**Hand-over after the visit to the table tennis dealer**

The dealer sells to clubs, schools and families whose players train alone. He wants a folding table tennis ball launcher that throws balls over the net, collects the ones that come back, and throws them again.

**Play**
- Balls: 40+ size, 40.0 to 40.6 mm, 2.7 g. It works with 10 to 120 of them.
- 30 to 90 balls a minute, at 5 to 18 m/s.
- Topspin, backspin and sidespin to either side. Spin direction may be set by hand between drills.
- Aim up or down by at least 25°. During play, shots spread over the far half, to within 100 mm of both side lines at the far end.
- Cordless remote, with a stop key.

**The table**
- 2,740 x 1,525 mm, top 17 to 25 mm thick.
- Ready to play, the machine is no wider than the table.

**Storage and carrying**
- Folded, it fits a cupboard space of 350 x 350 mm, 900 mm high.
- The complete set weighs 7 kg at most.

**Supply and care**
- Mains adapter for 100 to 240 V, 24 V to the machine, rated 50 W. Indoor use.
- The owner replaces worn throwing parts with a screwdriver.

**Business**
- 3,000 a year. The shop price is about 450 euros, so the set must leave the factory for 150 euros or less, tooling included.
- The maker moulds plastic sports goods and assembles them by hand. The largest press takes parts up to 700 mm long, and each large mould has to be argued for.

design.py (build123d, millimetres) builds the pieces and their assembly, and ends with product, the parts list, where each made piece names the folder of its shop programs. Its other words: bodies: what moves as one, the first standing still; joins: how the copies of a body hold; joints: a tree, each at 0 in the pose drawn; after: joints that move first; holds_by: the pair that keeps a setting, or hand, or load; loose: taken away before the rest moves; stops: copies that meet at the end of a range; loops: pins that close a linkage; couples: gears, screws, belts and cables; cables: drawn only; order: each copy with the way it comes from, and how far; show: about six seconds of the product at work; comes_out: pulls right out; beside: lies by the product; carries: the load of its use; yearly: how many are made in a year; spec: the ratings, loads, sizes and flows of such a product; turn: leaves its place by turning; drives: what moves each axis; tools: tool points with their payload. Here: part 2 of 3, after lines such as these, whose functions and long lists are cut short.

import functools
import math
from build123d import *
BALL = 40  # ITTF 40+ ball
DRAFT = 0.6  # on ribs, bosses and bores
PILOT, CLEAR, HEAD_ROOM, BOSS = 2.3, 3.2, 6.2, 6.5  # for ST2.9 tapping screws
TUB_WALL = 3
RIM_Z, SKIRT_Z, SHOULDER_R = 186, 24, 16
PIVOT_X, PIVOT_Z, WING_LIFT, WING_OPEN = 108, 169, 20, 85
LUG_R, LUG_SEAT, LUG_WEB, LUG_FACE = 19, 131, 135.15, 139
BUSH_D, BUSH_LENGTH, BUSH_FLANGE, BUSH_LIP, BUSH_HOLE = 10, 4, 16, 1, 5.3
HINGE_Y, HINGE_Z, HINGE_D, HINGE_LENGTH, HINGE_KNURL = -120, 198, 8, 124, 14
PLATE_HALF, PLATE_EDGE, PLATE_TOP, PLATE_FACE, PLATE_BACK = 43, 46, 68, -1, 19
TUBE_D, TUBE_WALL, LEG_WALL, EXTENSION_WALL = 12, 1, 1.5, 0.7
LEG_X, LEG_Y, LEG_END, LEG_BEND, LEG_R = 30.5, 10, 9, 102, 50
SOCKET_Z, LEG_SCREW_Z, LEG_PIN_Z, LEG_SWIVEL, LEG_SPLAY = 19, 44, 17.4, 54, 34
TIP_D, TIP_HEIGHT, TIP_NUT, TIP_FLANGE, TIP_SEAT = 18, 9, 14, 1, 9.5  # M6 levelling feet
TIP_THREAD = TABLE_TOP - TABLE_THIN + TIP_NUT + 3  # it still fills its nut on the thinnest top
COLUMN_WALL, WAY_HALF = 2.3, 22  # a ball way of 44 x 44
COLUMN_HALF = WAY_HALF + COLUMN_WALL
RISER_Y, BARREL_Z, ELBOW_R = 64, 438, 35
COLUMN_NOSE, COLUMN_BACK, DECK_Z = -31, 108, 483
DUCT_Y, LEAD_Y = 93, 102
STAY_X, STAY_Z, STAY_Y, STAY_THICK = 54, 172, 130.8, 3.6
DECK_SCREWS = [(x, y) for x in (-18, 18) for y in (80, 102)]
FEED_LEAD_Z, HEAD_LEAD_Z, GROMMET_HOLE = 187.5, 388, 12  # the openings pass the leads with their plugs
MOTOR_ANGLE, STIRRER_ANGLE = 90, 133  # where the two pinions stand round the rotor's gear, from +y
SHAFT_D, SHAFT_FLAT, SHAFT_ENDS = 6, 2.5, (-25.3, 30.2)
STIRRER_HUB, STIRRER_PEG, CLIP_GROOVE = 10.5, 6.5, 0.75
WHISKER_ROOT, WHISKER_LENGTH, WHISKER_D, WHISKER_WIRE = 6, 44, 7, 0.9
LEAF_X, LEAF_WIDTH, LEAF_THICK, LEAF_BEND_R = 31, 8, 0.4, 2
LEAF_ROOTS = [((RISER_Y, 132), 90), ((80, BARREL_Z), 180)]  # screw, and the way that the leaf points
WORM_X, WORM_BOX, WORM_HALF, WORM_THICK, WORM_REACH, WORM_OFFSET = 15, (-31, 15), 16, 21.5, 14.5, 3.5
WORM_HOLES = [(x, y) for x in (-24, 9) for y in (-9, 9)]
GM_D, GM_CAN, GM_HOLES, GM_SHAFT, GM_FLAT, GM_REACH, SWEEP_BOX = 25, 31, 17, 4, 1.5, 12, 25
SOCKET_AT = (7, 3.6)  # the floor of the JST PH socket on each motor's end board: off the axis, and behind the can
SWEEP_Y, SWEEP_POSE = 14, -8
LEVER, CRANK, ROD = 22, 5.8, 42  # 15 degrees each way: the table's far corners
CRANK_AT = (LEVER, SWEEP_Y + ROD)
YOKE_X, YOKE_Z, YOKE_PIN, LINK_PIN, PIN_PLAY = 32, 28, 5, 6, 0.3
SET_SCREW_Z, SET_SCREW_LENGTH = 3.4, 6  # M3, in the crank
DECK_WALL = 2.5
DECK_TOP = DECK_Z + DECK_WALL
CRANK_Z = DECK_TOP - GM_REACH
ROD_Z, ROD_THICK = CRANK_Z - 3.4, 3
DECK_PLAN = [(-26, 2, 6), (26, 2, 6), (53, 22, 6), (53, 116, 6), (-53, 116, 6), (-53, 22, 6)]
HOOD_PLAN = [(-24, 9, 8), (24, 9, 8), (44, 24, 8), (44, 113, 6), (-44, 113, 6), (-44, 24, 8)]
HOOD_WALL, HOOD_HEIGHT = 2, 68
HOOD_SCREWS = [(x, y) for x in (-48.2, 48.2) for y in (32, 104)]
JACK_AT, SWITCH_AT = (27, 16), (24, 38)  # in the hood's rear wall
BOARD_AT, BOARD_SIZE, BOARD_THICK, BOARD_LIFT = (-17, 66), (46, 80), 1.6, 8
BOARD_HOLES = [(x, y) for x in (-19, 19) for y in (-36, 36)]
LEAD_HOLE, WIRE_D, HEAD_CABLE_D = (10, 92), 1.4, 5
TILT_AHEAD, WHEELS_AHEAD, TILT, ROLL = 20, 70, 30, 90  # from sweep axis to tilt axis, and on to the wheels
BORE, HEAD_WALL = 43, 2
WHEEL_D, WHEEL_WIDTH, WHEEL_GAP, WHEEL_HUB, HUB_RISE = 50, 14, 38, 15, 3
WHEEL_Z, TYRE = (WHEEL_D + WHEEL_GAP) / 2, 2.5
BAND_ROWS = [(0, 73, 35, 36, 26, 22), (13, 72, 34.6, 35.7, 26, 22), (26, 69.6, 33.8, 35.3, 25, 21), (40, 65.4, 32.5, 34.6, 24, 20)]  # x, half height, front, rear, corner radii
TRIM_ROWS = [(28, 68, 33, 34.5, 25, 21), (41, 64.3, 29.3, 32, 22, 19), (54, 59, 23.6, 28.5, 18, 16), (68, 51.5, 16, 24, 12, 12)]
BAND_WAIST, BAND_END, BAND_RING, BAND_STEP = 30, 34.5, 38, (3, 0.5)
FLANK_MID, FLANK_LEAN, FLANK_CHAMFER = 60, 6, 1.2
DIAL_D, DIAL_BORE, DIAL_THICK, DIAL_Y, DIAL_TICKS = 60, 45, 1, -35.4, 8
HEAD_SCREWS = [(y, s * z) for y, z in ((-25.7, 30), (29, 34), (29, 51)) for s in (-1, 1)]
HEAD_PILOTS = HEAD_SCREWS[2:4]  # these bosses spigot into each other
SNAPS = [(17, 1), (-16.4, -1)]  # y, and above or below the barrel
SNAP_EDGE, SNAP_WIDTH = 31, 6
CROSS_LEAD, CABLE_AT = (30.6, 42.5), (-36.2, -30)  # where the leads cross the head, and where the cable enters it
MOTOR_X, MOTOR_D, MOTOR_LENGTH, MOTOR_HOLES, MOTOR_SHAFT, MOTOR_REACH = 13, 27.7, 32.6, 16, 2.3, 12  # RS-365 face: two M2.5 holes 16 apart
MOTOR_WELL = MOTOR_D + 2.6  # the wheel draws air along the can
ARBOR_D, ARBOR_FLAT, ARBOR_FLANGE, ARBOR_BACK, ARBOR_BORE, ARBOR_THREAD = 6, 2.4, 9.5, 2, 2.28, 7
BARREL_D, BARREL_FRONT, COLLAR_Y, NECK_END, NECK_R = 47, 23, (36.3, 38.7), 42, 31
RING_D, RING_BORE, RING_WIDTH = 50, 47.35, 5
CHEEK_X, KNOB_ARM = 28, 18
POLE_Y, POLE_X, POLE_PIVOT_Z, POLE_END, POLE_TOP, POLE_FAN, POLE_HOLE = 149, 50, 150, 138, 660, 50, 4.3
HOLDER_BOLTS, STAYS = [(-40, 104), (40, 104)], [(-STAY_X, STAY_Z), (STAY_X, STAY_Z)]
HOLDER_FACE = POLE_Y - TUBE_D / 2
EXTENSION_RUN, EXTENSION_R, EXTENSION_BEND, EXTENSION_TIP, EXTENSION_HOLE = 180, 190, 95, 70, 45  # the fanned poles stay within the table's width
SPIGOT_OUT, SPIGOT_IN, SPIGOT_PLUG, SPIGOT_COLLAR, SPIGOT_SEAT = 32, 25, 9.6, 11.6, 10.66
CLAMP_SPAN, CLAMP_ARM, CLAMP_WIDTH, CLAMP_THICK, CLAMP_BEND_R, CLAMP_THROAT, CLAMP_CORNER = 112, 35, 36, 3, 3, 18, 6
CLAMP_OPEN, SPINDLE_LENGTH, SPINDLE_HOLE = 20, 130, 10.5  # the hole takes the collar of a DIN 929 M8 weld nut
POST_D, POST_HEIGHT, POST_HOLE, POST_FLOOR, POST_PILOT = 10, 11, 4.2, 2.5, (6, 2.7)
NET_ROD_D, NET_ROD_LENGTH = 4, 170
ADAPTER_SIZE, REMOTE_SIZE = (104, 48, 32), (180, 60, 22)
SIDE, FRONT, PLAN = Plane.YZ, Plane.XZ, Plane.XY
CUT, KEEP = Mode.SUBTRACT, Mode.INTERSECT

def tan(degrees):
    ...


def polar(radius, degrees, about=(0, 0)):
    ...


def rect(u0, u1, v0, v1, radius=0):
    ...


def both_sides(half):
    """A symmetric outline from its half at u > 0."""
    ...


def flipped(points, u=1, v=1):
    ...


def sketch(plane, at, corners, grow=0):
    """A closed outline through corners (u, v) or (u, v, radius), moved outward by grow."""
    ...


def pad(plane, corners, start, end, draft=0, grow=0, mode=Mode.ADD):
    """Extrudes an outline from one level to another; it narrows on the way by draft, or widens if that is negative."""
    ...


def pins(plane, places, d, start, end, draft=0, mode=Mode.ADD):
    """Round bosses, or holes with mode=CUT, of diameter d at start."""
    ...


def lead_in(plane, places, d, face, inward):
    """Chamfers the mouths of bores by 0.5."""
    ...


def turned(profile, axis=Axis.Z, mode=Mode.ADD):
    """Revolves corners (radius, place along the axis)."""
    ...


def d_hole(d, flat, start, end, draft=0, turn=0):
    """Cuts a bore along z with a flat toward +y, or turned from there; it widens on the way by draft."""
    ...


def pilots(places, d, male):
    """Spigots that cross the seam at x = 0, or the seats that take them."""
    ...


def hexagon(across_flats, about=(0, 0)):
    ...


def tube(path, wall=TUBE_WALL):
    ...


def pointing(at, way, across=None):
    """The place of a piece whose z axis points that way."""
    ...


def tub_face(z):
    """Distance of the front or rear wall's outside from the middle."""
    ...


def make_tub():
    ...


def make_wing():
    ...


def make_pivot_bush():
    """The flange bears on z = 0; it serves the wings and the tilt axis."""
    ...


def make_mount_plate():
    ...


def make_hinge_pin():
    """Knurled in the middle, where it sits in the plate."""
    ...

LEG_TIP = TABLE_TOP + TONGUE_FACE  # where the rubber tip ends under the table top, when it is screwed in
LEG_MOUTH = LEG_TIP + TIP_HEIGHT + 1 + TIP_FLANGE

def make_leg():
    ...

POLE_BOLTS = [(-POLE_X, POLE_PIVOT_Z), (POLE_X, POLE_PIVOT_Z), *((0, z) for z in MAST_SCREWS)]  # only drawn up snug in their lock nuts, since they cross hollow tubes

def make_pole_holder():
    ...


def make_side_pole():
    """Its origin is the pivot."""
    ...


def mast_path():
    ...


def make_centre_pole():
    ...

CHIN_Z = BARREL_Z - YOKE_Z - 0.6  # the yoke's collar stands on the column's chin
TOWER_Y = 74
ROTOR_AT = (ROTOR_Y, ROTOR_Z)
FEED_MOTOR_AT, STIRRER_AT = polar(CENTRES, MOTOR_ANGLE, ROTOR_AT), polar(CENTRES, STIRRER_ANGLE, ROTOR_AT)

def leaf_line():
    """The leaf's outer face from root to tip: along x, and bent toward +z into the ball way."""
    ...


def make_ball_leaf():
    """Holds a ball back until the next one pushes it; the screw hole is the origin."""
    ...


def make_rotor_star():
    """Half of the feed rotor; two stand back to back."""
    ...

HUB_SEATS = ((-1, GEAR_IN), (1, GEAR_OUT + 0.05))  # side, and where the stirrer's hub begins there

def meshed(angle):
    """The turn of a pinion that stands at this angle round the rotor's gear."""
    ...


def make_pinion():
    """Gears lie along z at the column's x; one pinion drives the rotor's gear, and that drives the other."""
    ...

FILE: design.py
def make_stirrer_hub():
    """The springs are wound onto its two pegs. These lie at 45 degrees to the flat, so that left and right strike in turn."""
    with BuildPart() as hub:
        pins(PLAN, [(0, 0)], 2 * WHISKER_ROOT, STIRRER_PEG, 0, 1)
        pins(PLAN, [(0, 0)], 2 * WHISKER_ROOT, STIRRER_PEG, STIRRER_HUB, 1)
        pins(SIDE, [(0, STIRRER_PEG)], WHISKER_D - 2 * WHISKER_WIRE + 0.16, -WHISKER_ROOT - 7, WHISKER_ROOT + 7)
        d_hole(SHAFT_D + 0.04, SHAFT_FLAT + 0.02, STIRRER_HUB, 0, DRAFT, 45)
        lead_in(PLAN, [(0, 0)], SHAFT_D + 0.2, 0, 1)
    return hub.part


def make_stirring_spring():
    with BuildPart() as spring:
        turned(rect(WHISKER_D / 2 - WHISKER_WIRE, WHISKER_D / 2, 0, WHISKER_LENGTH))
    return spring.part


# ---------------------------------------------------------------- Sweep drive and controls
BOARD_SCREWS = [(BOARD_AT[0] + x, BOARD_AT[1] + y) for x, y in BOARD_HOLES]
SWEEP_MOTOR_SCREWS = [(CRANK_AT[0], CRANK_AT[1] + s * GM_HOLES / 2) for s in (-1, 1)]
SKIRT_LOW = DECK_Z - 18
DECK_RELIEF = [(-5, DECK_Z - 0.5), (18, DECK_Z - 0.5), (34, SKIRT_LOW - 1), (-5, SKIRT_LOW - 1)]  # room for the yoke


def make_deck():
    with BuildPart() as deck:
        pad(PLAN, DECK_PLAN, DECK_TOP, SKIRT_LOW, -1)
        pad(PLAN, DECK_PLAN, DECK_Z, SKIRT_LOW - 1, -1, -2.2, CUT)
        pad(SIDE, DECK_RELIEF, -60, 60, mode=CUT)
        pins(PLAN, [(0, SWEEP_Y)], YOKE_PIN + 5.5, DECK_Z + 1, BARREL_Z + YOKE_Z + 0.6, 1)
        pins(PLAN, [(0, SWEEP_Y)], YOKE_PIN + PIN_PLAY / 2, DECK_Z, SKIRT_LOW, -0.5, CUT)
        lead_in(PLAN, [(0, SWEEP_Y)], YOKE_PIN + PIN_PLAY, BARREL_Z + YOKE_Z + 0.6, 1)
        tower = rect(-COLUMN_HALF, COLUMN_HALF, TOWER_Y, COLUMN_BACK)  # a rim round the column's top locates the deck
        pad(PLAN, tower, DECK_Z + 1, DECK_Z - 4, DRAFT, 2.1)
        pad(PLAN, tower, DECK_Z, DECK_Z - 5, -4, 0.05, CUT)
        pad(PLAN, rect(-1, 1, SWEEP_Y + 4, TOWER_Y - 1), DECK_Z + 1, DECK_Z - 10, DRAFT, 0.1)
        pins(PLAN, HOOD_SCREWS, BOSS + 0.5, DECK_Z + 1, DECK_Z - 8, DRAFT)
        pins(PLAN, BOARD_SCREWS, BOSS, DECK_TOP + BOARD_LIFT, DECK_Z + 1, -DRAFT)
        pins(PLAN, HOOD_SCREWS, PILOT - 0.1, DECK_TOP + 1, DECK_Z - 9, -DRAFT, CUT)
        pins(PLAN, BOARD_SCREWS, PILOT - 0.1, DECK_Z + 1.5, DECK_TOP + BOARD_LIFT + 1, -DRAFT, CUT)
        pins(PLAN, DECK_SCREWS + SWEEP_MOTOR_SCREWS, CLEAR + 0.1, DECK_Z - 1, DECK_TOP + 1, mode=CUT)
        pins(PLAN, [CRANK_AT], 7.2, DECK_Z - 1, DECK_TOP + 1, mode=CUT)
        pad(PLAN, rect(LEAD_HOLE[0] - 8, LEAD_HOLE[0] + 4, LEAD_HOLE[1] - 6, LEAD_HOLE[1] + 4, 3), DECK_Z - 1, DECK_TOP + 1, mode=CUT)
    return deck.part


def hood_body(inset):
    with BuildPart() as body:
        rows = ((-inset, 0), (HOOD_HEIGHT - 10, 1), (HOOD_HEIGHT - 4 - inset / 2, 2.4), (HOOD_HEIGHT - inset, 5.5 - inset / 2))
        loft([sketch(PLAN, z, HOOD_PLAN, -inset - lean) for z, lean in rows], ruled=True)
    return body.part


SWITCH_WINDOW = rect(SWITCH_AT[0] - 9.55, SWITCH_AT[0] + 9.55, SWITCH_AT[1] - 6.45, SWITCH_AT[1] + 6.45)  # 19 x 13 rocker switch
HOOD_VENTS = [rect(x - 1.5, x + 1.5, 45, 85, 1.5) for x in range(-28, 29, 8)]


def make_hood():
    """Stands on z = 0."""
    with BuildPart() as hood:
        add(hood_body(0))
        pad(PLAN, DECK_PLAN, 0, HOOD_WALL + 0.5, grow=-0.3)
        add(hood_body(HOOD_WALL), mode=CUT)
        pins(PLAN, HOOD_SCREWS, CLEAR, -1, 4, mode=CUT)
        for vent in HOOD_VENTS:
            pad(PLAN, vent, HOOD_HEIGHT - 3, HOOD_HEIGHT + 1, mode=CUT)
        pins(FRONT, [JACK_AT], 8.2, 108, 116, mode=CUT)
        pad(FRONT, SWITCH_WINDOW, 108, 116, mode=CUT)
    return hood.part


def make_crank(screw_hole=3):
    """Its pin lies toward -y, away from the shaft's flat and the set screw that bears on it."""
    back = GM_FLAT + SET_SCREW_LENGTH
    with BuildPart() as crank:
        pad(PLAN, [(-4.6, back, 2), (-4.6, -CRANK - 4.6, 4.5), (4.6, -CRANK - 4.6, 4.5), (4.6, back, 2)], 0, 3)
        pad(PLAN, rect(-3.3, 3.3, 0, back - 0.1, 1), 3, 2 * SET_SCREW_Z - 0.2, 1)
        pins(PLAN, [(0, 0)], 9, 3, DECK_Z - CRANK_Z - 0.5, 1)
        pins(PLAN, [(0, -CRANK)], LINK_PIN, 0, ROD_Z - CRANK_Z - 0.2)
        pins(PLAN, [(0, -CRANK)], PILOT, -5, 4, mode=CUT)
        d_hole(GM_SHAFT - 0.08, GM_FLAT - 0.04, 0, 12)
        lead_in(PLAN, [(0, 0)], GM_SHAFT, DECK_Z - CRANK_Z - 0.5, -1)
        pins(FRONT, [(0, SET_SCREW_Z)], screw_hole, 0, back + 1, mode=CUT)
    return crank.part


def make_sweep_rod():
    with BuildPart() as rod:
        with BuildSketch():
            with Locations((0, 0), (ROD, 0)):
                Circle(5.5)
            with Locations((ROD / 2, 0)):
                Rectangle(ROD, 9)
            Circle((LINK_PIN + PIN_PLAY) / 2, mode=CUT)
            with Locations((ROD, 0)):
                Circle((YOKE_PIN + PIN_PLAY) / 2, mode=CUT)
        extrude(amount=ROD_THICK)
        lead_in(PLAN, [(ROD, 0)], YOKE_PIN + PIN_PLAY, 0, 1)
    return rod.part


def make_board():
    with BuildPart() as board:
        with BuildSketch():
            RectangleRounded(*BOARD_SIZE, 2)
            with Locations(*BOARD_HOLES):
                Circle(CLEAR / 2, mode=CUT)
        extrude(amount=BOARD_THICK)
    return board.part


# ---------------------------------------------------------------- Head
@functools.cache
def head_loft(trim, inset):
    def section(x, height, front, rear, front_r, rear_r):
        upper = [(rear, height, rear_r), (5 - front, height, front_r), (-front, 24, 60)]
        return sketch(SIDE, x, upper + flipped(upper, v=-1)[::-1], -inset)

    with BuildPart() as body:
        loft([section(*row) for row in (TRIM_ROWS if trim else BAND_ROWS)])
    return body.part


@functools.cache
def head_skin(trim, inset):
    """The right half of the head's middle band, or a trim, as a solid."""
    with BuildPart() as skin:
        add(head_loft(trim, inset))
        if trim:
            pad(FRONT, [(0, -90), (FLANK_MID - 90 * tan(FLANK_LEAN), -90), (FLANK_MID + 90 * tan(FLANK_LEAN), 90), (0, 90)], -50, 50, grow=-inset, mode=KEEP)
            if not inset:
                chamfer(skin.faces().filter_by(GeomType.PLANE).sort_by(Axis.X)[-1].edges(), FLANK_CHAMFER)
        elif inset:
            add(band(-inset), mode=KEEP)
        else:
            add(band(-BAND_STEP[0]), mode=KEEP)
            with BuildPart():  # a narrow step runs along the seam
                add(head_loft(False, BAND_STEP[1]))
                add(band(0), mode=KEEP)
    return skin.part


@functools.cache
def band(grow):
    """All that lies inside the seam between a shell and its trim."""
    waist = math.sqrt(BAND_RING ** 2 - BAND_WAIST ** 2)
    with BuildPart() as inside:
        pad(FRONT, [(-20, -90), (BAND_END + 1.5, -90), (BAND_WAIST, -waist), (BAND_WAIST, waist), (BAND_END + 1.5, 90), (-20, 90)], -90, 90, grow=grow)
        pins(FRONT, [(0, 0)], 2 * (BAND_RING + grow), -90, 90)
    return inside.part


BARREL_CHANNEL = rect(-30.4, 32.4, -BORE / 2, BORE / 2)
LUG_HALF = 3  # half width of the lug that ends the roll


@functools.cache
def head_room(motor, inset):
    """The rooms of a shell that open toward the seam; motor: 1 for a well above the barrel, -1 below."""
    with BuildPart() as room:
        add(head_skin(False, inset))
        pad(SIDE, rect(-60, 60, -BORE / 2 - inset, BORE / 2 + inset), -1, 45, -DRAFT, mode=CUT)
        pad(SIDE, rect(BARREL_FRONT - 0.4 - inset, 60, -RING_D / 2 - inset, RING_D / 2 + inset), -1, 45, -DRAFT, mode=CUT)
        pins(SIDE, [(0, motor * WHEEL_Z)], MOTOR_WELL + 2 * inset, MOTOR_X - inset, 45, -DRAFT, CUT)
        pins(SIDE, HEAD_SCREWS, HEAD_ROOM + 2 * inset - 0.6, 11 - inset, 45, -DRAFT, CUT)
        pad(SIDE, rect(WHEEL_D / 2 + 1.2, WHEEL_D / 2 + 4, CROSS_LEAD[1] - 7.5, CROSS_LEAD[1] + 7.5), 34, -1, DRAFT, mode=CUT)  # walls the leads off from the wheel
    return room.part


def head_shell(motor, screw_hole):
    with BuildPart() as shell:
        add(head_skin(False, 0))
        with BuildPart():  # seat for the dial, and neck for the barrel
            pins(FRONT, [(0, 0)], DIAL_D + 1, -31, DIAL_Y)
            pins(FRONT, [(0, 0)], 2 * NECK_R, 33, NECK_END)
            pad(PLAN, [(0, -50), (40, -50), (40, NECK_END - 0.5), (0, NECK_END)], -50, 50, mode=KEEP)
        add(head_room(motor, HEAD_WALL), mode=CUT)
        pins(SIDE, HEAD_SCREWS, BOSS - 0.2, 0, 10, -DRAFT)
        pins(SIDE, HEAD_PILOTS, BOSS + 1, 0, 10, -DRAFT)
        pilots(HEAD_PILOTS, 4.8, screw_hole == PILOT)
        with BuildPart(mode=CUT):  # cored out behind the barrel
            pad(SIDE, BARREL_CHANNEL, 5, 45, -DRAFT)
            turned([(0, -40), (BORE / 2 + HEAD_WALL, -40), (BORE / 2 + HEAD_WALL, BARREL_FRONT - 3), (RING_D / 2 + HEAD_WALL, BARREL_FRONT - 2),
                (RING_D / 2 + HEAD_WALL, 40), (0, 40)], Axis.Y, CUT)
        turned([(0, -40), (DIAL_BORE / 2 + 0.5, -40), (BORE / 2, -30), (BORE / 2, BARREL_FRONT - 0.5), (RING_D / 2 + 0.05, BARREL_FRONT - 0.3),
            (RING_D / 2 + 0.05, COLLAR_Y[0] + 1),
                (BARREL_D / 2 + 0.3, COLLAR_Y[0] + 1), (BARREL_D / 2 + 0.3, 45), (0, 45)], Axis.Y, CUT)
        with BuildPart(mode=CUT):  # groove for the barrel's collar, with a rib that stops its lug
            pad(SIDE, rect(COLLAR_Y[0] - 0.4, COLLAR_Y[1] + 0.4, -40, 40), -1, NECK_R, 0.55)
            pins(FRONT, [(0, 0)], 2 * NECK_R - 4, 30, 45, mode=KEEP)
            pad(FRONT, rect(26.3, 40, -LUG_HALF - 3, -LUG_HALF), 30, 45, mode=CUT)
        pins(SIDE, [(0, -WHEEL_Z), (0, WHEEL_Z)], WHEEL_D + 2.6, -1, WHEEL_WIDTH / 2 + 1.5, DRAFT, CUT)
        pins(SIDE, [(0, motor * WHEEL_Z)], MOTOR_WELL, MOTOR_X, 45, -DRAFT, CUT)
        for up in (-1, 1):
            pad(SIDE, rect(-5, 5, motor * WHEEL_Z + up * 8, motor * WHEEL_Z + up * 14, 2.9), 9, 14, mode=CUT)
        pins(SIDE, [(0, motor * WHEEL_Z)], 10.2, 9, 14, mode=CUT)
        pins(SIDE, [(s * MOTOR_HOLES / 2, motor * WHEEL_Z) for s in (-1, 1)], 2.8, 9, 14, mode=CUT)
        pins(SIDE, HEAD_SCREWS, HEAD_ROOM - 0.2, 11, 45, -DRAFT, CUT)
        pins(SIDE, HEAD_SCREWS, screw_hole + 0.1, -2, 12, DRAFT, CUT)
        pad(SIDE, rect(CROSS_LEAD[0] - 2.7, CROSS_LEAD[0] + 2.7, CROSS_LEAD[1] - 3.6, CROSS_LEAD[1] + 3.6, 1), -1, 36, DRAFT, mode=CUT)  # the duct passes a JST PH plug
        for y, up in SNAPS:
            pad(SIDE, flipped(rect(y - SNAP_WIDTH / 2 - 0.3, y + SNAP_WIDTH / 2 + 0.3, SNAP_EDGE - 3.6, SNAP_EDGE), v=up), 25, 36, mode=CUT)
    return shell.part


def make_right_shell():
    return head_shell(1, CLEAR)


def make_left_shell():
    return mirror(head_shell(-1, PILOT), SIDE)


CABLE_NOTCH = [(20, CABLE_AT[1] - 4.2), (-CABLE_AT[0] + 4, CABLE_AT[1] - 4, 3.9), (-CABLE_AT[0] + 4, CABLE_AT[1] + 4, 3.9), (20, CABLE_AT[1] + 4.2)]
TRIM_VENTS = [rect(-4, 14, up * z - 1.25, up * z + 1.25, 1.2) for z in (38, 43, 48) for up in (-1, 1)]  # cool the wheel motors
SNAP_X = 28.3  # the barbs catch behind the shell's wall here


def snap_window(y, up):
    """The vent through which the mould forms a barb, and a small screwdriver frees it."""
    return flipped(rect(y - SNAP_WIDTH / 2 - 0.5, y + SNAP_WIDTH / 2 + 0.5, SNAP_EDGE - 0.1, SNAP_EDGE + 3.4), v=up)


def head_trim(cable):
    with BuildPart() as trim:
        add(head_skin(True, 0))
        pad(FRONT, rect(BAND_WAIST - 1, BAND_WAIST + 2.2, 23.5, 28.5), 33, TRIM_ROWS[0][3] - 0.2)  # land for the gate
        add(band(0.05), mode=CUT)
        add(head_skin(True, HEAD_WALL), mode=CUT)
        for y, up in SNAPS:
            root = FLANK_MID + up * SNAP_EDGE * tan(FLANK_LEAN) - 1
            with BuildPart():
                pad(FRONT, flipped([(root, SNAP_EDGE - 3), (root, SNAP_EDGE - 0.1), (SNAP_X, SNAP_EDGE - 0.1), (SNAP_X, SNAP_EDGE + 0.6),
                    (SNAP_X - 0.8, SNAP_EDGE + 0.6), (SNAP_X - 4, SNAP_EDGE - 1), (SNAP_X - 4, SNAP_EDGE - 2.1)], v=up), y - 5, y + 5)
                pad(SIDE, rect(y - SNAP_WIDTH / 2, y + SNAP_WIDTH / 2, -50, 50), SNAP_X - 5, 70, -DRAFT, mode=KEEP)
            pad(SIDE, snap_window(y, up), SNAP_X + 1, 70, -DRAFT, mode=CUT)
        for vent in TRIM_VENTS:
            pad(SIDE, vent, 48, 70, mode=CUT)
        if cable:
            pad(FRONT, CABLE_NOTCH, 25, 40, mode=CUT)
    return trim.part


def make_right_trim():
    return head_trim(False)


def make_left_trim():
    return mirror(head_trim(True), SIDE)


DIAL_MARKS = [(polar(DIAL_BORE / 2 + 1.5, a), polar(DIAL_D / 2 - 1.5, a)) for a in range(0, 360, 360 // DIAL_TICKS)]


def make_dial():
    with BuildPart() as dial:
        with BuildSketch():
            Circle(DIAL_D / 2)
            Circle(DIAL_BORE / 2, mode=CUT)
        extrude(amount=DIAL_THICK)
        with BuildSketch(PLAN.offset(DIAL_THICK)):
            with PolarLocations((DIAL_D + DIAL_BORE) / 4, DIAL_TICKS):
                Rectangle(math.dist(*DIAL_MARKS[0]), 0.3)
        extrude(amount=-0.3, mode=CUT)
    return dial.part


RIM_R, RIM_MIDDLE = WHEEL_D / 2 - TYRE, WHEEL_WIDTH / 2
TYRE_SEAT = [(RIM_R - 0.1, 0), (RIM_R, RIM_MIDDLE - 1.2), (RIM_R + 0.6, RIM_MIDDLE - 0.6), (RIM_R + 0.6, RIM_MIDDLE + 0.6), (RIM_R, RIM_MIDDLE + 1.2),
    (RIM_R - 0.1, WHEEL_WIDTH)]  # the ridge keys the tyre


def make_wheel():
    """The rigid core; its back lies on z = 0."""
    top, hub = WHEEL_WIDTH + HUB_RISE, WHEEL_HUB / 2
    with BuildPart() as wheel:
        turned([(0, 0), (hub - 1.6, 0), (hub - 1.4, 2.4, 0.8), (RIM_R - 2, 2.4, 0.8), (RIM_R - 1.8, 0), *TYRE_SEAT, (RIM_R - 1.7, WHEEL_WIDTH, 0.5),
            (RIM_R - 2, 5, 1.5), (hub, 5, 1), (hub - 0.3, top, 0.6), (0, top)])
        for end in (0, top):  # the bore's waist centres the wheel, and the arbor's flange squares it
            d_hole(ARBOR_D + 0.04, ARBOR_FLAT + 0.02, RIM_MIDDLE, end, DRAFT)
        lead_in(PLAN, [(0, 0)], ARBOR_D + 0.2, 0, 1)
    return wheel.part


def make_wheel_tyre():
    """Shore 40 A, moulded onto the wheel."""
    with BuildPart() as tyre:
        turned([*TYRE_SEAT[::-1], (WHEEL_D / 2, 0, 0.8), (WHEEL_D / 2, WHEEL_WIDTH, 0.8)])
    return tyre.part


ARBOR_END = WHEEL_WIDTH + HUB_RISE - 0.04


def make_wheel_arbor():
    """Pressed on the motor's shaft; the wheel's back bears on z = 0."""
    bore, thread = ARBOR_BORE / 2, ARBOR_END - ARBOR_THREAD
    with BuildPart() as arbor:
        turned([(bore + 0.3, -ARBOR_BACK), (ARBOR_FLANGE / 2, -ARBOR_BACK), (ARBOR_FLANGE / 2, 0), (ARBOR_D / 2, 0), (ARBOR_D / 2, ARBOR_END - 0.4),
            (ARBOR_D / 2 - 0.4, ARBOR_END), (1.5, ARBOR_END),
                (1.5, thread), (1.25, thread), (1.25, thread - 2), (bore, thread - 2.1), (bore, 0.3 - ARBOR_BACK)])
        pad(PLAN, rect(-5, 5, ARBOR_FLAT, 5), 0, ARBOR_END, mode=CUT)
    return arbor.part


BARREL_BOSSES = [(-1, CHEEK_X, WHEELS_AHEAD), (1, CHEEK_X, WHEELS_AHEAD), (1, CHEEK_X + 0.15, WHEELS_AHEAD - KNOB_ARM)]  # side, face and y
BARREL_BORE = [(0, 20), (BORE / 2 - 0.5, 20), (BORE / 2, WHEELS_AHEAD - 12), (BORE / 2 + 1, WHEELS_AHEAD), (BORE / 2 + 1.2, WHEELS_AHEAD + 9), (0, WHEELS_AHEAD + 9)]


def make_barrel():
    """In the head's coordinates."""
    with BuildPart() as barrel:
        turned([(0, BARREL_FRONT - 0.4), (BORE / 2 - 1, BARREL_FRONT - 0.2), (BARREL_D / 2 - 0.5, BARREL_FRONT), (BARREL_D / 2, BARREL_FRONT + 0.8),
            (BARREL_D / 2, COLLAR_Y[0]), (26, COLLAR_Y[0] + 0.1), (26, COLLAR_Y[1] - 0.1), (BARREL_D / 2, COLLAR_Y[1]),
                (BARREL_D / 2, WHEELS_AHEAD - 12), (BARREL_D / 2 + 1, WHEELS_AHEAD - 0.3), (BORE / 2, WHEELS_AHEAD), (0, WHEELS_AHEAD)], Axis.Y)
        pad(FRONT, rect(-LUG_HALF, LUG_HALF, 24, NECK_R - 2.6), COLLAR_Y[0] + 0.1, COLLAR_Y[1] - 0.1)
        for side, face, y in BARREL_BOSSES:
            pins(SIDE, [(y, 0)], 13, side * face, side * 20, -2)
            pins(SIDE, [(y, 0)], 6.05, side * (face + 1), side * 19, 0.55, CUT)
            lead_in(SIDE, [(y, 0)], 6, side * face, -side)
        turned(BARREL_BORE, Axis.Y, CUT)
    return barrel.part


def make_roll_ring():
    with BuildPart() as ring:
        turned(rect(RING_BORE / 2, RING_D / 2, 0, RING_WIDTH))
    return ring.part


def yoke_slot(half):
    """The arc in which the tilt knob's stud runs; it ends the tilt."""
    with BuildSketch(SIDE, mode=Mode.PRIVATE) as slot:
        with BuildLine(mode=Mode.PRIVATE):
            arc = CenterArc((-TILT_AHEAD, 0), KNOB_ARM, 180 - TILT + 0.3, 2 * TILT - 0.6)
        SlotArc(arc, 2 * half)
    return slot.sketch


RAIL_X = 5
RAIL = [(-1, -22.5), (-9, -22.6), (-15, -26), (-15, 0.4 - YOKE_Z), (-1, 0.2 - YOKE_Z)]  # two carry the ball across the gap that opens when the head is raised


def make_yoke():
    """Its origin lies on the sweep axis, at the barrel's height."""
    frame, nose = rect(-YOKE_X, YOKE_X, -YOKE_Z, YOKE_Z, 5), -TILT_AHEAD - KNOB_ARM - 7
    with BuildPart() as yoke:
        pad(FRONT, frame, 0, 4, 1)
        pad(FRONT, frame, 0, -5, 1)
        pad(FRONT, frame, 1.5, 5, -1, -3.2, CUT)
        pad(FRONT, frame, -1.5, -6, -1, -3.2, CUT)
        pins(FRONT, [(0, 0)], BORE + 2, -3, 3, mode=CUT)
        for side, ear in ((1, [(0, -22), (0, 22), (nose, 17, 12), (nose, -17, 12)]), (-1, [(0, -22), (0, 22), (-TILT_AHEAD - 11, 10, 9), (-TILT_AHEAD - 11, -10, 9)])):
            with BuildPart():
                pad(SIDE, ear, side * (CHEEK_X - 0.5), side * (YOKE_X - 0.2))
                pad(PLAN, flipped([(CHEEK_X - 1, 1), (CHEEK_X - 0.14, 1), (CHEEK_X + 0.34, -50), (CHEEK_X - 1, -50)], side), -30, 30, mode=CUT)
            with BuildPart():
                pad(SIDE, RAIL, side * (RAIL_X - 2), side * (RAIL_X + 2))
                pad(FRONT, flipped(rect(RAIL_X - 1.3, RAIL_X + 1.3, -30, -20), side), 0, -16, DRAFT, mode=KEEP)
        pins(SIDE, [(-TILT_AHEAD, 0)], BUSH_D + 0.2, -40, 40, mode=CUT)
        extrude(yoke_slot(2.6), 40, (1, 0, 0), mode=CUT)
        for way in (-1, 1):
            turned(flipped([(0, YOKE_Z - 2), (YOKE_PIN / 2, YOKE_Z - 2), (YOKE_PIN / 2, YOKE_Z + 9), (YOKE_PIN / 2 - 0.6, YOKE_Z + 10), (0, YOKE_Z + 10)], v=way))
        pad(PLAN, rect(LEVER - 4.5, LEVER + 4.5, -1.4, 1.4), YOKE_Z - 2, ROD_Z - BARREL_Z - 0.05)
        pins(PLAN, [(0, 0)], YOKE_PIN + 2.5, 1 - YOKE_Z, CHIN_Z - BARREL_Z + 0.1)
        pins(PLAN, [(LEVER, 0)], YOKE_PIN, YOKE_Z - 2, DECK_Z - BARREL_Z - 6)
        pins(PLAN, [(LEVER, 0)], YOKE_PIN, DECK_Z - BARREL_Z - 6, DECK_Z - BARREL_Z - 1, 15)  # finds the rod's eye
    return yoke.part


KNOB_D, KNOB_NECK, KNOB_HEIGHT, KNOB_STUD = 18, 7, 15, 10


def make_tilt_knob():
    """Knurled, with an M5 stud; its shoulder bears on z = 0."""
    with BuildPart() as knob:
        turned([(0, -KNOB_STUD), (2, -KNOB_STUD), (2.5, -KNOB_STUD + 0.5), (2.5, -2), (1.9, -2), (1.9, 0), (5, 0), (5, KNOB_NECK), (KNOB_D / 2 - 0.6, KNOB_NECK),
            (KNOB_D / 2, KNOB_NECK + 0.6),
                (KNOB_D / 2, KNOB_HEIGHT - 0.6), (KNOB_D / 2 - 0.6, KNOB_HEIGHT), (0, KNOB_HEIGHT)])
    return knob.part


# ---------------------------------------------------------------- Kit
def make_pole_extension():
    """Lies flat; the end with the spigot is the origin."""
    corner = EXTENSION_RUN + EXTENSION_R * tan(EXTENSION_BEND / 2)
    with BuildPart() as pole:
        with BuildLine() as path:
            FilletPolyline((0, 0), (-corner, 0), polar(corner - EXTENSION_RUN + EXTENSION_TIP, 180 - EXTENSION_BEND, (-corner, 0)), radius=EXTENSION_R)
        tube(path.wire(), EXTENSION_WALL)
        pins(PLAN, [(-EXTENSION_HOLE, 0)], 4, -TUBE_D, TUBE_D, mode=CUT)
    return pole.part


def make_spigot():
    seat, collar, plug = SPIGOT_SEAT / 2, SPIGOT_COLLAR / 2, SPIGOT_PLUG / 2
    with BuildPart() as spigot:
        turned([(0, -SPIGOT_IN), (seat - 0.6, -SPIGOT_IN), (seat, -SPIGOT_IN + 1.5), (seat, 0), (collar, 0), (collar, 1), (plug, 5), (plug, SPIGOT_OUT - 1),
            (plug - 0.8, SPIGOT_OUT), (0, SPIGOT_OUT)])
    return spigot.part


def make_clamp_frame():
    """The spindle runs along x."""
    r, t = CLAMP_BEND_R, CLAMP_THICK
    arms = lambda grow, radius: [(-grow, CLAMP_ARM - CLAMP_THROAT), (-grow, -CLAMP_THROAT - grow, radius), (CLAMP_SPAN + grow, -CLAMP_THROAT - grow, radius),
        (CLAMP_SPAN + grow, CLAMP_ARM - CLAMP_THROAT)]
    with BuildPart() as frame:
        pad(PLAN, arms(t, r + t) + arms(0, r)[::-1], -CLAMP_WIDTH / 2, CLAMP_WIDTH / 2)
        pad(SIDE, [(-40, -CLAMP_WIDTH / 2), (CLAMP_ARM - CLAMP_THROAT, -CLAMP_WIDTH / 2, CLAMP_CORNER), (CLAMP_ARM - CLAMP_THROAT, CLAMP_WIDTH / 2, CLAMP_CORNER),
            (-40, CLAMP_WIDTH / 2)], -5, CLAMP_SPAN + 5, mode=KEEP)
        pins(SIDE, [(0, 0)], POST_PILOT[0] + 0.2, -5, 1, mode=CUT)
        pins(SIDE, [(0, 0)], SPINDLE_HOLE, CLAMP_SPAN - 1, CLAMP_SPAN + 5, mode=CUT)
    return frame.part


def make_clamp_post():
    """Takes a net rod; its shoulder lies on z = 0."""
    pilot, length = POST_PILOT[0] / 2, POST_PILOT[1]
    with BuildPart() as post:
        turned([(0, -length), (pilot, -length), (pilot, 0), (POST_D / 2, 0), (POST_D / 2, POST_HEIGHT - 0.6), (POST_D / 2 - 0.6, POST_HEIGHT),
            (POST_HOLE / 2, POST_HEIGHT), (POST_HOLE / 2, POST_FLOOR), (0, POST_FLOOR - POST_HOLE / 2 * tan(31))])
    return post.part


def make_net_rod():
    with BuildPart() as rod:
        Cylinder(NET_ROD_D / 2, NET_ROD_LENGTH, align=(Align.CENTER, Align.CENTER, Align.MIN))
        chamfer(rod.edges().filter_by(GeomType.CIRCLE), 0.5)
    return rod.part


# ---------------------------------------------------------------- Bought parts
def pan_head(d, length, head_d, head_h, point=0):
    tip = [(0, -length), (0.3, -length), (d / 2, point - length)] if point else [(0, -length), (0.38 * d, -length), (d / 2, 0.12 * d - length)]
    with BuildPart() as screw:
        turned([*tip, (d / 2, 0), (head_d / 2, 0), (head_d / 2, 0.45 * head_h), (0.3 * head_d, head_h), (0, head_h)])
        with BuildSketch(PLAN.offset(head_h)):
            Rectangle(0.5 * head_d, 0.12 * head_d)
            Rectangle(0.12 * head_d, 0.5 * head_d)
        extrude(amount=-0.55 * head_h, mode=CUT)
    return screw.part


def make_screw(d, length):
    """ISO 7045"""
    return pan_head(d, length, *{2.5: (5, 2.1), 3: (5.6, 2.4), 4: (8, 3.1), 5: (9.5, 3.7)}[d])


def make_tapping_screw(length):
    return pan_head(2.9, length, 5.5, 2.4, 2.3)


def make_hex_bolt():
    """ISO 4017 M4x20"""
    with BuildPart() as bolt:
        pad(PLAN, hexagon(7), 0, 2.8)
        turned([(0, -20), (1.55, -20), (2, -19.5), (2, 0), (0, 0)])
    return bolt.part


def make_set_screw():
    """ISO 4026 M3; its top is z = 0."""
    with BuildPart() as screw:
        turned([(0, -SET_SCREW_LENGTH), (1.15, -SET_SCREW_LENGTH), (1.5, 0.35 - SET_SCREW_LENGTH), (1.5, 0), (0, 0)])
        pad(PLAN, hexagon(1.5), -2.3, 0, mode=CUT)
    return screw.part


def make_nut(d, across_flats, height, lock=0):
    with BuildPart() as nut:
        pad(PLAN, hexagon(across_flats), 0, height)
        if lock:
            pins(PLAN, [(0, 0)], across_flats - 0.5, height, height + lock, 20)
        pins(PLAN, [(0, 0)], d, 0, height + lock, mode=CUT)
    return nut.part


def make_wing_nut():
    """DIN 315 M4"""
    with BuildPart() as nut:
        pins(PLAN, [(0, 0)], 8, 0, 5.2, 8)
        pad(FRONT, both_sides([(3, 1.4), (10.4, 6.6, 1.5), (9.5, 11.4, 1.5), (2.4, 4.6)]), -0.8, 0.8)
        pins(PLAN, [(0, 0)], 4, 0, 11, mode=CUT)
    return nut.part


def make_ring(bore, d, start, end):
    """A washer, an insert, a dowel or a rod."""
    with BuildPart() as ring:
        turned(rect(bore / 2, d / 2, start, end))
    return ring.part


def make_e_clip():
    """DIN 6799, groove 4"""
    with BuildPart() as clip:
        turned(rect(2, 4.5, 0, 0.7))
        pad(PLAN, [(1.2, -1.65), (5, -2), (5, 2), (1.2, 1.65)], -1, 1, mode=CUT)
    return clip.part


def make_o_ring():
    """46 x 2, stretched over the barrel and fitted with silicone grease, so that the head rolls by hand."""
    with BuildPart() as ring:
        Torus((BARREL_D + RING_D) / 4, 1)
    return ring.part


def make_shaft_bush():
    """The flange bears on z = 0."""
    with BuildPart() as bush:
        turned([(SHAFT_D / 2 + 0.03, -5), (4.2, -5), (4.5, -4.6), (4.5, 0), (6, 0), (6, 1), (SHAFT_D / 2 + 0.03, 1)])
    return bush.part


def end_board(z):
    """The suppressor board on a motor's tail, with its keyed socket open toward +x."""
    floor, middle = SOCKET_AT[0], z - SOCKET_AT[1]
    pins(PLAN, [(0, 0)], 22, z, z - 1.2)
    pad(PLAN, rect(floor - 1.8, floor + 5.5, -3, 3), z - 1.2, middle - 2.4)
    pad(SIDE, rect(-2.4, 2.4, middle - 1.8, middle + 1.8), floor, floor + 6, mode=CUT)


def motor_can():
    """A 370 motor; its front is z = 0."""
    with BuildPart() as can:
        turned([(0, 0), (12.2, 0), (12.2, -GM_CAN, 1), (3.2, -GM_CAN), (3.2, -GM_CAN - 2), (0, -GM_CAN - 2)])
        end_board(-GM_CAN)
    return can.part


WORM_CAN = pointing((WORM_BOX[0], WORM_OFFSET, -WORM_THICK / 2), (1, 0, 0), (0, 0, -1))


def make_worm_motor():
    """The face is z = 0, and the shaft points to +z."""
    with BuildPart() as motor:
        pad(PLAN, rect(*WORM_BOX, -WORM_HALF, WORM_HALF, 3), 0, -WORM_THICK)
        pins(PLAN, [(0, 0)], 10, 0, 2)
        add(motor_can().moved(WORM_CAN))
        pins(PLAN, [(0, 0)], SHAFT_D + 0.04, 2, -6, mode=CUT)
        pins(PLAN, WORM_HOLES, 3, 0, -6, mode=CUT)
    return motor.part


def make_worm_motor_shaft():
    with BuildPart() as shaft:
        turned([(0, -6), (SHAFT_D / 2, -6), (SHAFT_D / 2, WORM_REACH - 0.4), (SHAFT_D / 2 - 0.4, WORM_REACH), (0, WORM_REACH)])
        pad(PLAN, rect(-3, 3, SHAFT_FLAT, 4), 3, WORM_REACH, mode=CUT)
    return shaft.part


def make_gear_motor():
    """The face is z = 0, and the shaft points to +z."""
    with BuildPart() as motor:
        turned([(GM_SHAFT / 2 + 0.02, 2.3), (3.5, 2.3), (3.5, 0), (GM_D / 2, 0), (GM_D / 2, -SWEEP_BOX), (0, -SWEEP_BOX), (0, -6), (GM_SHAFT / 2 + 0.02, -6)])
        add(motor_can().moved(Pos(0, 0, -SWEEP_BOX)))
        pins(PLAN, [(s * GM_HOLES / 2, 0) for s in (-1, 1)], 3, 0, -5, mode=CUT)
    return motor.part

def make_gear_motor_shaft():
    with BuildPart() as shaft:
        turned([(0, -6), (GM_SHAFT / 2, -6), (GM_SHAFT / 2, GM_REACH - 0.4), (GM_SHAFT / 2 - 0.4, GM_REACH), (0, GM_REACH)])
        pad(PLAN, rect(-3, 3, GM_FLAT, 3), 2.8, GM_REACH, mode=CUT)
    return shaft.part


def make_wheel_motor():
    with BuildPart() as motor:
        turned([(MOTOR_SHAFT / 2 + 0.02, 2.5), (5, 2.5), (5, 0), (MOTOR_D / 2, 0, 1), (MOTOR_D / 2, -MOTOR_LENGTH, 0.6), (5, -MOTOR_LENGTH),
            (5, -MOTOR_LENGTH - 2.5), (0, -MOTOR_LENGTH - 2.5), (0, -MOTOR_LENGTH), (MOTOR_SHAFT / 2 + 0.02, -MOTOR_LENGTH)])
        pins(PLAN, [(s * MOTOR_HOLES / 2, 0) for s in (-1, 1)], 2.5, 0, -4, mode=CUT)
        end_board(-MOTOR_LENGTH)
    return motor.part


def make_wheel_motor_shaft():
    return make_ring(0, MOTOR_SHAFT, -MOTOR_LENGTH, MOTOR_REACH)


def make_jack():
    with BuildPart() as jack:
        turned([(0, -13), (3.25, -13), (3.25, -8), (4, -8), (4, 0), (5, 0), (5, 2), (2.85, 2), (2.85, -7.5), (1, -7.5), (1, 1), (0, 1)])
    return jack.part


def make_switch():
    with BuildPart() as switch:
        pad(PLAN, rect(-9.5, 9.5, -6.35, 6.35), -11, 0)
        pad(PLAN, rect(-10.5, 10.5, -7.5, 7.5, 1), 0, 2)
        pad(FRONT, [(-8.3, 2), (8.3, 2), (8.3, 5), (0, 3), (-8.3, 3)], -5, 5)
        for x in (-3.5, 3.5):
            pad(PLAN, rect(x - 0.4, x + 0.4, -2.4, 2.4), -17, -11)
    return switch.part


def make_grommet(bore, waist, d, groove):
    """Sits in a wall that reaches from z = 0 down by groove."""
    with BuildPart() as grommet:
        turned([(bore / 2, -groove - 1.5), (d / 2, -groove - 1.5, 0.7), (d / 2, -groove), (waist / 2, -groove), (waist / 2, 0), (d / 2, 0), (d / 2, 1.5, 0.7),
            (bore / 2, 1.5)])
    return grommet.part


def make_cable_tie():
    """Drawn tight round the head's cable, with its lock toward +x and its tail cut off."""
    r = HEAD_CABLE_D / 2
    with BuildPart() as tie:
        turned(rect(r, r + 1, -1.25, 1.25))
        pad(PLAN, rect(r + 0.5, r + 4.5, -2.2, 2.2), -1.25, 1.25)
    return tie.part


def make_tip_screw():
    """Its hexagon head is moulded into the rubber tip, whose sole is z = 0."""
    with BuildPart() as screw:
        pad(PLAN, hexagon(10), 3, 7)
        pins(PLAN, [(0, 0)], 6, 7, TIP_HEIGHT + TIP_THREAD)
    return screw.part


def make_leg_tip():
    with BuildPart() as tip:
        turned([(0, 0), (TIP_D / 2, 0, 2.5), (TIP_D / 2, TIP_HEIGHT, 1), (0, TIP_HEIGHT)])
        add(make_tip_screw(), mode=CUT)
    return tip.part


def make_tip_nut():
    """The flange bears on the tube's end at z = 0."""
    r = TIP_SEAT / 2 + 0.02
    with BuildPart() as nut:
        turned([(3, -TIP_FLANGE), (TUBE_D / 2, -TIP_FLANGE), (TUBE_D / 2, 0), (r, 0), (r, TIP_NUT - 1), (r - 0.4, TIP_NUT), (3, TIP_NUT)])
    return nut.part


def make_weld_nut():
    """DIN 929 M8; its collar reaches into the sheet below z = 0."""
    with BuildPart() as nut:
        pad(PLAN, hexagon(14), 0, 5.6)
        pins(PLAN, [(0, 0)], SPINDLE_HOLE - 0.1, 0, -0.9)
        pins(PLAN, [(0, 0)], 8, -1, 6, mode=CUT)
    return nut.part


def make_ball():
    with BuildPart() as ball:
        Sphere(BALL / 2)
    return ball.part


NET_LOOP = [(-112, 530), (-126, 572), (-122, 640), (-104, 708), (-45, 720), (30, 708), (100, 678), (124, 620), (104, 568), (20, 563), (-55, 553)]  # (y, z) round the bundle
NET_MIDDLE, NET_HALF, NET_RISE, NET_THICK = Vector(0, -10, 630), 105, 50, 1.6


def make_net():
    loop = Edge.make_spline([Vector(0, *p) for p in NET_LOOP], periodic=True)
    sine = lambda degrees: math.sin(math.radians(degrees))

    def section(x, inset):
        full, rise, spots = math.sqrt(1 - (x / (NET_HALF + 0.6)) ** 10), NET_RISE * (1 + math.tanh(x / 22)) / 2, []
        for a in range(0, 360, 9):
            ray = loop @ (a / 360) - NET_MIDDLE
            folds = 13 + 11 * sine(8 * a + 2 * x + 60 * sine(2.2 * x + 2 * a)) + 4 * sine(5 * a - 2.8 * x)
            ray = ray * full + ray.normalized() * (3 - folds * full - inset)
            ray += Vector(0, 0, (rise * max(ray.Z, 0) + (x + 88) / 30 * max(-ray.Z, 0)) / 90)
            spots.append(NET_MIDDLE + ray + Vector(x * (0.95 - ray.Z / 1300 - inset / NET_HALF), 0, 0))
        return Face(Wire([Edge.make_spline(spots, periodic=True, parameters=list(range(len(spots) + 1)))]))

    with BuildPart() as net:
        for inset, mode in ((0, Mode.ADD), (NET_THICK, CUT)):
            loft([section(NET_HALF * sine(a), inset) for a in range(-81, 82, 9)], ruled=True, mode=mode)
        path = Wire(mast_path().edges().sort_by(Axis.Z)[1:]).moved(Pos(0, POLE_Y, 0))
        for radius, mode in ((TUBE_D / 2 + NET_THICK, Mode.ADD), (TUBE_D / 2 - 0.15, CUT)):  # sleeve for the pole
            with BuildSketch(Plane(path @ 0, z_dir=path % 0)) as sleeve:
                Circle(radius)
            sweep(sleeve.sketch, path, mode=mode)
    return net.part


def make_star_knob():
    with BuildPart() as knob:
        with BuildSketch(PLAN.offset(8)) as star:
            Circle(CLAMP_WIDTH / 2 - 0.3)
            with PolarLocations(CLAMP_WIDTH / 2 + 2.5, 6, 30):
                Circle(6.5, mode=CUT)
            fillet(star.vertices(), 2)
        extrude(amount=13)
        pins(PLAN, [(0, 0)], 15, 0, 8)
        add(make_clamp_spindle().moved(Pos(0, 0, 12)), mode=CUT)
    return knob.part


def make_clamp_spindle():
    """Its hexagon head is moulded into the knob."""
    with BuildPart() as spindle:
        pins(PLAN, [(0, 0)], 8, 0, -SPINDLE_LENGTH)
        pad(PLAN, hexagon(13), 0, 5)
    return spindle.part


def make_clamp_pad():
    with BuildPart() as foot:
        turned([(0, 0), (15, 0), (15, 3, 1), (8, 5), (7, 12, 1), (4, 12), (4, 4), (0, 4)])
    return foot.part


def make_adapter():
    length, width, height = ADAPTER_SIZE
    with BuildPart() as adapter:
        Box(length, width, height, align=(Align.CENTER, Align.CENTER, Align.MIN))
        fillet(adapter.edges(), 3)
        with BuildPart(mode=CUT):  # seam between its two shells
            pad(PLAN, rect(-length, length, -width, width), height / 2 - 0.3, height / 2 + 0.3)
            pad(PLAN, rect(-length / 2, length / 2, -width / 2, width / 2, 3), 0, height, grow=-0.5, mode=CUT)
        pins(PLAN, [(-length / 2 + 14, 0)], 4, height, height - 0.5, mode=CUT)
        pad(SIDE, rect(-10, 10, 10, 22, 5), length / 2, length / 2 + 30, 3)
        for start, way in ((-length / 2, -1), (length / 2 + 30, 1)):  # ribbed cord guards
            pins(SIDE, [(0, height / 2)], 7, start, start + way * 20, 3)
            for k in range(4):
                pins(SIDE, [(0, height / 2)], 10 - k, start + way * (1 + 5 * k), start + way * (4 + 5 * k))
    return adapter.part


def make_dc_plug():
    with BuildPart() as plug:
        pad(PLAN, [(0, -5), (11, -5, 4), (11, 20), (3, 20), (3, 5), (0, 5)], 0, 10)
        pins(SIDE, [(0, 5)], 5.5, 0, -11)
    return plug.part


def make_mains_plug():
    """CEE 7/16"""
    with BuildPart() as plug:
        pad(SIDE, both_sides([(11, 0), (17.6, 6.8), (11, 13.6)]), 0, 18)
        pad(PLAN, [(18, -13), (36, -5), (36, 5), (18, 13)], 1.5, 12)
        pins(SIDE, [(-9.5, 6.8), (9.5, 6.8)], 4, 0, -19)
    return plug.part


REMOTE_SCREEN, REMOTE_KEYS, REMOTE_STOP = rect(-74, -36, -21, 21, 1.5), [(-20, -17), (-20, 0), (-20, 17), (1, -17), (1, 17)], (1, 0)
REMOTE_ROCKERS = [(x, y) for x in (27, 63) for y in (-14, 14)]


def make_remote():
    length, width, height = REMOTE_SIZE
    outline = [(-length / 2, -width / 2 + 2, 8), (-20, -width / 2, 300), (length / 2, -width / 2 + 4, 14), (length / 2, width / 2 - 4, 14), (-20, width / 2, 300),
        (-length / 2, width / 2 - 2, 8)]
    with BuildPart() as remote:
        loft([sketch(PLAN, z, outline, grow) for z, grow in ((0, -5), (7, 0), (height - 3, 0), (height, -2))], ruled=True)
        pad(PLAN, REMOTE_SCREEN, height - 1.5, height, mode=CUT)
        pad(PLAN, [(-30, -26, 5), (84, -22, 9), (84, 22, 9), (-30, 26, 5)], height - 1.5, height, mode=CUT)
    return remote.part


def make_remote_screen():
    with BuildPart() as screen:
        pad(PLAN, REMOTE_SCREEN, REMOTE_SIZE[2] - 1.5, REMOTE_SIZE[2] - 0.5)
    return screen.part


def make_remote_key(rocker):
    with BuildPart() as key:
        pad(PLAN, rect(-12, 12, -6.5, 6.5, 3) if rocker else rect(-5.5, 5.5, -5.5, 5.5, 5.4), 0, 3, 10)
    return key.part


def make_net_clip():
    with BuildPart() as clip:
        pad(PLAN, [(-11, -4, 3), (11, -4), (11, -2.2), (-9.2, -2.2, 1.5), (-9.2, 2.2, 1.5), (8, 0), (11, 2), (10, 3.4), (7.6, 1.9), (-11, 4.2, 3)], 0, 7)
    return clip.part


# ---------------------------------------------------------------- Places
X, Y, Z = (1, 0, 0), (0, 1, 0), (0, 0, 1)
LEFT, AHEAD, DOWN = (-1, 0, 0), (0, -1, 0), (0, 0, -1)


def spot(place, x=0, y=0, z=0):
    return [round(v, 3) for v in (place * Pos(x, y, z)).position]


def way(place, direction):
    return [round(v, 6) for v in (Rot(*place.orientation) * Pos(*direction)).position]


def across(y, z):
    """The place of a piece whose z axis is the robot's x."""
    return Pos(0, y, z) * Location(SIDE)


def heading(start, end):
    return math.degrees(math.atan2(end[1] - start[1], end[0] - start[0]))


MOUNT = Pos(0, HINGE_Y, HINGE_Z)
LEGS = [MOUNT * Pos(-LEG_X, LEG_Y, 0) * Rot(0, 0, LEG_SWIVEL), MOUNT * Pos(LEG_X, LEG_Y, 0)]
WINGS = [Pos(-PIVOT_X, 0, PIVOT_Z) * Rot(0, 0, 180), Pos(PIVOT_X, 0, PIVOT_Z)]
PIVOTS = [pointing((u * PIVOT_X, v * (LUG_SEAT + (RIM_Z - PIVOT_Z) * tan(DRAFT)), PIVOT_Z), (0, v, 0)) for v in (-1, 1) for u in (-1, 1)]
PIVOT_WALL = TUB_WALL + 2 * (RIM_Z - PIVOT_Z) * tan(DRAFT)
ROTOR, FEED_MOTOR = across(*ROTOR_AT), across(*FEED_MOTOR_AT) * Pos(0, 0, WORM_X)
MOTOR_PINION, STIRRER = (across(*at) * Rot(0, 0, meshed(angle)) for at, angle in ((FEED_MOTOR_AT, MOTOR_ANGLE), (STIRRER_AT, STIRRER_ANGLE)))
STIRRER_HUBS = [STIRRER * Rot(0, 90 - 90 * side, 0) * Pos(0, 0, start) * Rot(0, 0, -45) for side, start in HUB_SEATS]
WHISKERS = [hub * pointing((s * WHISKER_ROOT, 0, STIRRER_PEG), (s, 0, 0)) for hub in STIRRER_HUBS for s in (-1, 1)]
TIPS = [leg * Pos(0, 2 * LEG_R, LEG_TIP) for leg in LEGS]
LEAVES = [pointing((-LEAF_X, *root), X, (0, *polar(1, turn))) * Pos(0, 0, -LEAF_THICK) for root, turn in LEAF_ROOTS]
YOKE = Pos(0, SWEEP_Y, BARREL_Z) * Rot(0, 0, SWEEP_POSE)
HEAD = YOKE * Pos(0, -TILT_AHEAD - WHEELS_AHEAD, 0)
HEAD_RIGHT, HEAD_LEFT, HEAD_AHEAD = way(HEAD, X), way(HEAD, LEFT), way(HEAD, AHEAD)
WHEEL_MOTORS = [HEAD * pointing((s * MOTOR_X, 0, s * WHEEL_Z), (-s, 0, 0), Y) for s in (1, -1)]
WHEELS = [motor * Pos(0, 0, MOTOR_X - WHEEL_WIDTH / 2) for motor in WHEEL_MOTORS]
CHEEKS = [HEAD * pointing((side * face, y, 0), (side, 0, 0)) for side, face, y in BARREL_BOSSES]
KNOB = CHEEKS[2] * Pos(0, 0, YOKE_X - 0.2 - BARREL_BOSSES[2][1] + 1)
LEVER_PIN = polar(LEVER, SWEEP_POSE, (0, SWEEP_Y))
REACH = math.dist(CRANK_AT, LEVER_PIN)
CRANK_POSE = heading(CRANK_AT, LEVER_PIN) + math.degrees(math.acos((REACH ** 2 + CRANK ** 2 - ROD ** 2) / (2 * REACH * CRANK)))
CRANK_PIN = polar(CRANK, CRANK_POSE, CRANK_AT)
SWEEP_MOTOR = pointing((*CRANK_AT, DECK_TOP), DOWN, Y)
FEED_MOTOR_SEATS = [FEED_MOTOR * Pos(x, y, COLUMN_WALL) for x, y in WORM_HOLES]
SWEEP_MOTOR_SEATS = [SWEEP_MOTOR * Pos(s * GM_HOLES / 2, 0, DECK_WALL) for s in (-1, 1)]
CRANK_HUB = Pos(*CRANK_AT, CRANK_Z) * Rot(0, 0, CRANK_POSE + 90)
CRANK_END = pointing((*CRANK_PIN, ROD_Z - 0.2), DOWN)
JACK, SWITCH = (pointing((x, HOOD_PLAN[3][1] - z * tan(1), DECK_TOP + z), (0, 1, tan(1)), X) for x, z in (JACK_AT, SWITCH_AT))
BOARD = Pos(*BOARD_AT, DECK_TOP + BOARD_LIFT)
COLUMN_GROMMET = pointing((-COLUMN_HALF, LEAD_Y - 5, HEAD_LEAD_Z), LEFT, DOWN)
HEAD_GROMMET = HEAD * pointing((CABLE_AT[0], 33.1, CABLE_AT[1]), (-0.2, 1, 0), Z)
TIE_DEPTH = 5.1  # from a grommet's face to the tie behind it, which takes the cable's pull
POLE_SEATS = [pointing((x, POLE_Y + TUBE_D / 2, z), Y) for x, z in POLE_BOLTS]
STAY_SEATS = [pointing((x, STAY_Y - STAY_THICK + (STAY_X - COLUMN_HALF - 3) * tan(DRAFT), z), AHEAD, Z) for x, z in STAYS]
SPARE_WHEELS = [Pos(-655, 982, 0), Pos(-684, 788, 0)]
STACK_X = WAY_HALF - BALL / 2 - 0.02  # the balls in the riser lean on its right wall and stand on the lower leaf
NOSE_R, LEAF_GIVE = LEAF_BEND_R + LEAF_THICK, 0.2  # it gives so far under their weight
NOSE = (leaf_line()[2][1] - LEAF_BEND_R * math.sqrt(2) - LEAF_X - LEAF_THICK, LEAF_ROOTS[0][0][1] + leaf_line()[2][0])
STACK_Z = NOSE[1] + math.sqrt((BALL / 2 + NOSE_R - LEAF_GIVE) ** 2 - (STACK_X - NOSE[0]) ** 2)
STACK = 5
NEXT_BALL = Vector(0, WHEELS_AHEAD - BALL / 2 - 4, -1.08)  # it lies on the barrel's floor, and the wheels centre it
EXTENSIONS = [Pos(x, y, TUBE_D / 2) * Rot(0, 0, -17) for x, y in ((-445, 206), (-410, 244))]
CLAMPS = [Pos(x, y, CLAMP_THROAT + CLAMP_THICK) * Rot(0, 0, -9) * Rot(90, 0, 0) for x, y in ((-536, 682), (-564, 550))]
SPINDLES = [clamp * pointing((CLAMP_OPEN, 0, 0), X) for clamp in CLAMPS]
ADAPTER, REMOTE = Pos(-448, 862, 0) * Rot(0, 0, -8), Pos(-256, 589, 0) * Rot(0, 0, -9)
DC_PLUG, MAINS_PLUG = ADAPTER * Pos(-160, -14, 0), ADAPTER * Pos(96, -74, 0) * Rot(0, 0, 20)
KEY_Z = REMOTE_SIZE[2] - 1.5
CLIPS = [(-600, 740, 20), (-592, 712, -15), (-608, 688, 30), (-584, 668, 5), (-612, 650, -25), (-590, 628, 15), (-620, 612, 0), (-596, 596, -20), (-632, 580, 25)]

if __name__ == "__main__":
    wing, bush, leg, wheel, ball = make_wing(), make_pivot_bush(), make_leg(), make_wheel(), make_ball()
    star, leaf, whisker, shaft_bush, arbor = make_rotor_star(), make_ball_leaf(), make_stirring_spring(), make_shaft_bush(), make_wheel_arbor()
    short_screw, screw, long_screw = (make_tapping_screw(length) for length in (6.5, 9.5, 19))
    m5_bolt, m5_nut, m3_screw, m3_washer = make_screw(5, 16), make_nut(5, 8, 4.7, 1.5), make_screw(3, 6), make_ring(3.2, 9, 0, 0.8)
    motor, motor_shaft, pinion, tyre = make_wheel_motor(), make_wheel_motor_shaft(), make_pinion(), make_wheel_tyre()
    side_pole, extension, round_key = make_side_pole(), make_pole_extension(), make_remote_key(False)
    assembly = Compound(children=[
        Location() * make_tub(),  # Tub-1
        *[place * wing for place in WINGS],  # Wing
        *[place * Pos(0, 0, BUSH_LENGTH) * bush for place in PIVOTS + CHEEKS[:2]],  # Pivot bush
        *[place * Pos(0, 0, BUSH_LENGTH + BUSH_LIP) * m5_bolt for place in PIVOTS],  # Pivot bolt
        *[place * Pos(0, 0, BUSH_LENGTH - 0.5) * make_ring(10.6, 15.8, 0, 0.5) for place in PIVOTS],  # Wing friction washer
        *[pointing(spot(place, z=-PIVOT_WALL), way(place, DOWN), Z) * m5_nut for place in PIVOTS],  # Pivot nut
        MOUNT * make_mount_plate(),  # Mount plate-1
        MOUNT * Location(SIDE) * make_hinge_pin(),  # Hinge pin-1
        *[place * leg for place in LEGS],  # Leg
        *[place * Pos(0, 0, LEG_PIN_Z) * Location(SIDE) * make_ring(1.8, 3.04, -9, 9) for place in LEGS],  # Leg pin
        *[place * Pos(0, 2 * LEG_R, LEG_MOUTH) * make_tip_nut() for place in LEGS],  # Leg tip nut
        *[place * make_tip_screw() for place in TIPS],  # Leg tip screw
        *[place * make_leg_tip() for place in TIPS],  # Leg tip
        *[MOUNT * pointing((s * LEG_X, PLATE_FACE, LEG_SCREW_Z), AHEAD) * make_ring(4, 5, -4, 0) for s in (-1, 1)],  # Leg insert
        *[MOUNT * pointing((s * LEG_X, LEG_Y - TUBE_D / 2 - 6, LEG_SCREW_Z), AHEAD) * make_screw(4, 6) for s in (-1, 1)],  # Leg screw
        Location() * make_pole_holder(),  # Pole holder-1
        *[Pos(x, POLE_Y, z) * side_pole for x, z in POLE_BOLTS[:2]],  # Side pole
        Pos(0, POLE_Y, 0) * make_centre_pole(),  # Centre pole-1
        *[place * make_ring(4.2, 8, 0, 0.45) for place in POLE_SEATS[:2]],  # Disc spring
        *[place * Pos(0, 0, lift) * make_screw(4, 20) for place, lift in zip(POLE_SEATS, (0.45, 0.45, 0, 0))],  # Pole bolt
        *[pointing((x, HOLDER_FACE - 2.2, z), AHEAD, X) * make_nut(4, 7, 3.2, 1.8) for x, z in POLE_BOLTS],  # Pole nut
        *[pointing((x, HOLDER_FACE, z), Y) * make_screw(4, 20) for x, z in HOLDER_BOLTS],  # Holder bolt
        *[pointing((x, tub_face(z + 3) - TUB_WALL, z), AHEAD, Z) * make_nut(4, 7, 3.2, 1.8) for x, z in HOLDER_BOLTS],  # Holder nut
        *[pointing((x, HOLDER_FACE - 3.2, z), Y, X) * make_hex_bolt() for x, z in STAYS],  # Column bolt
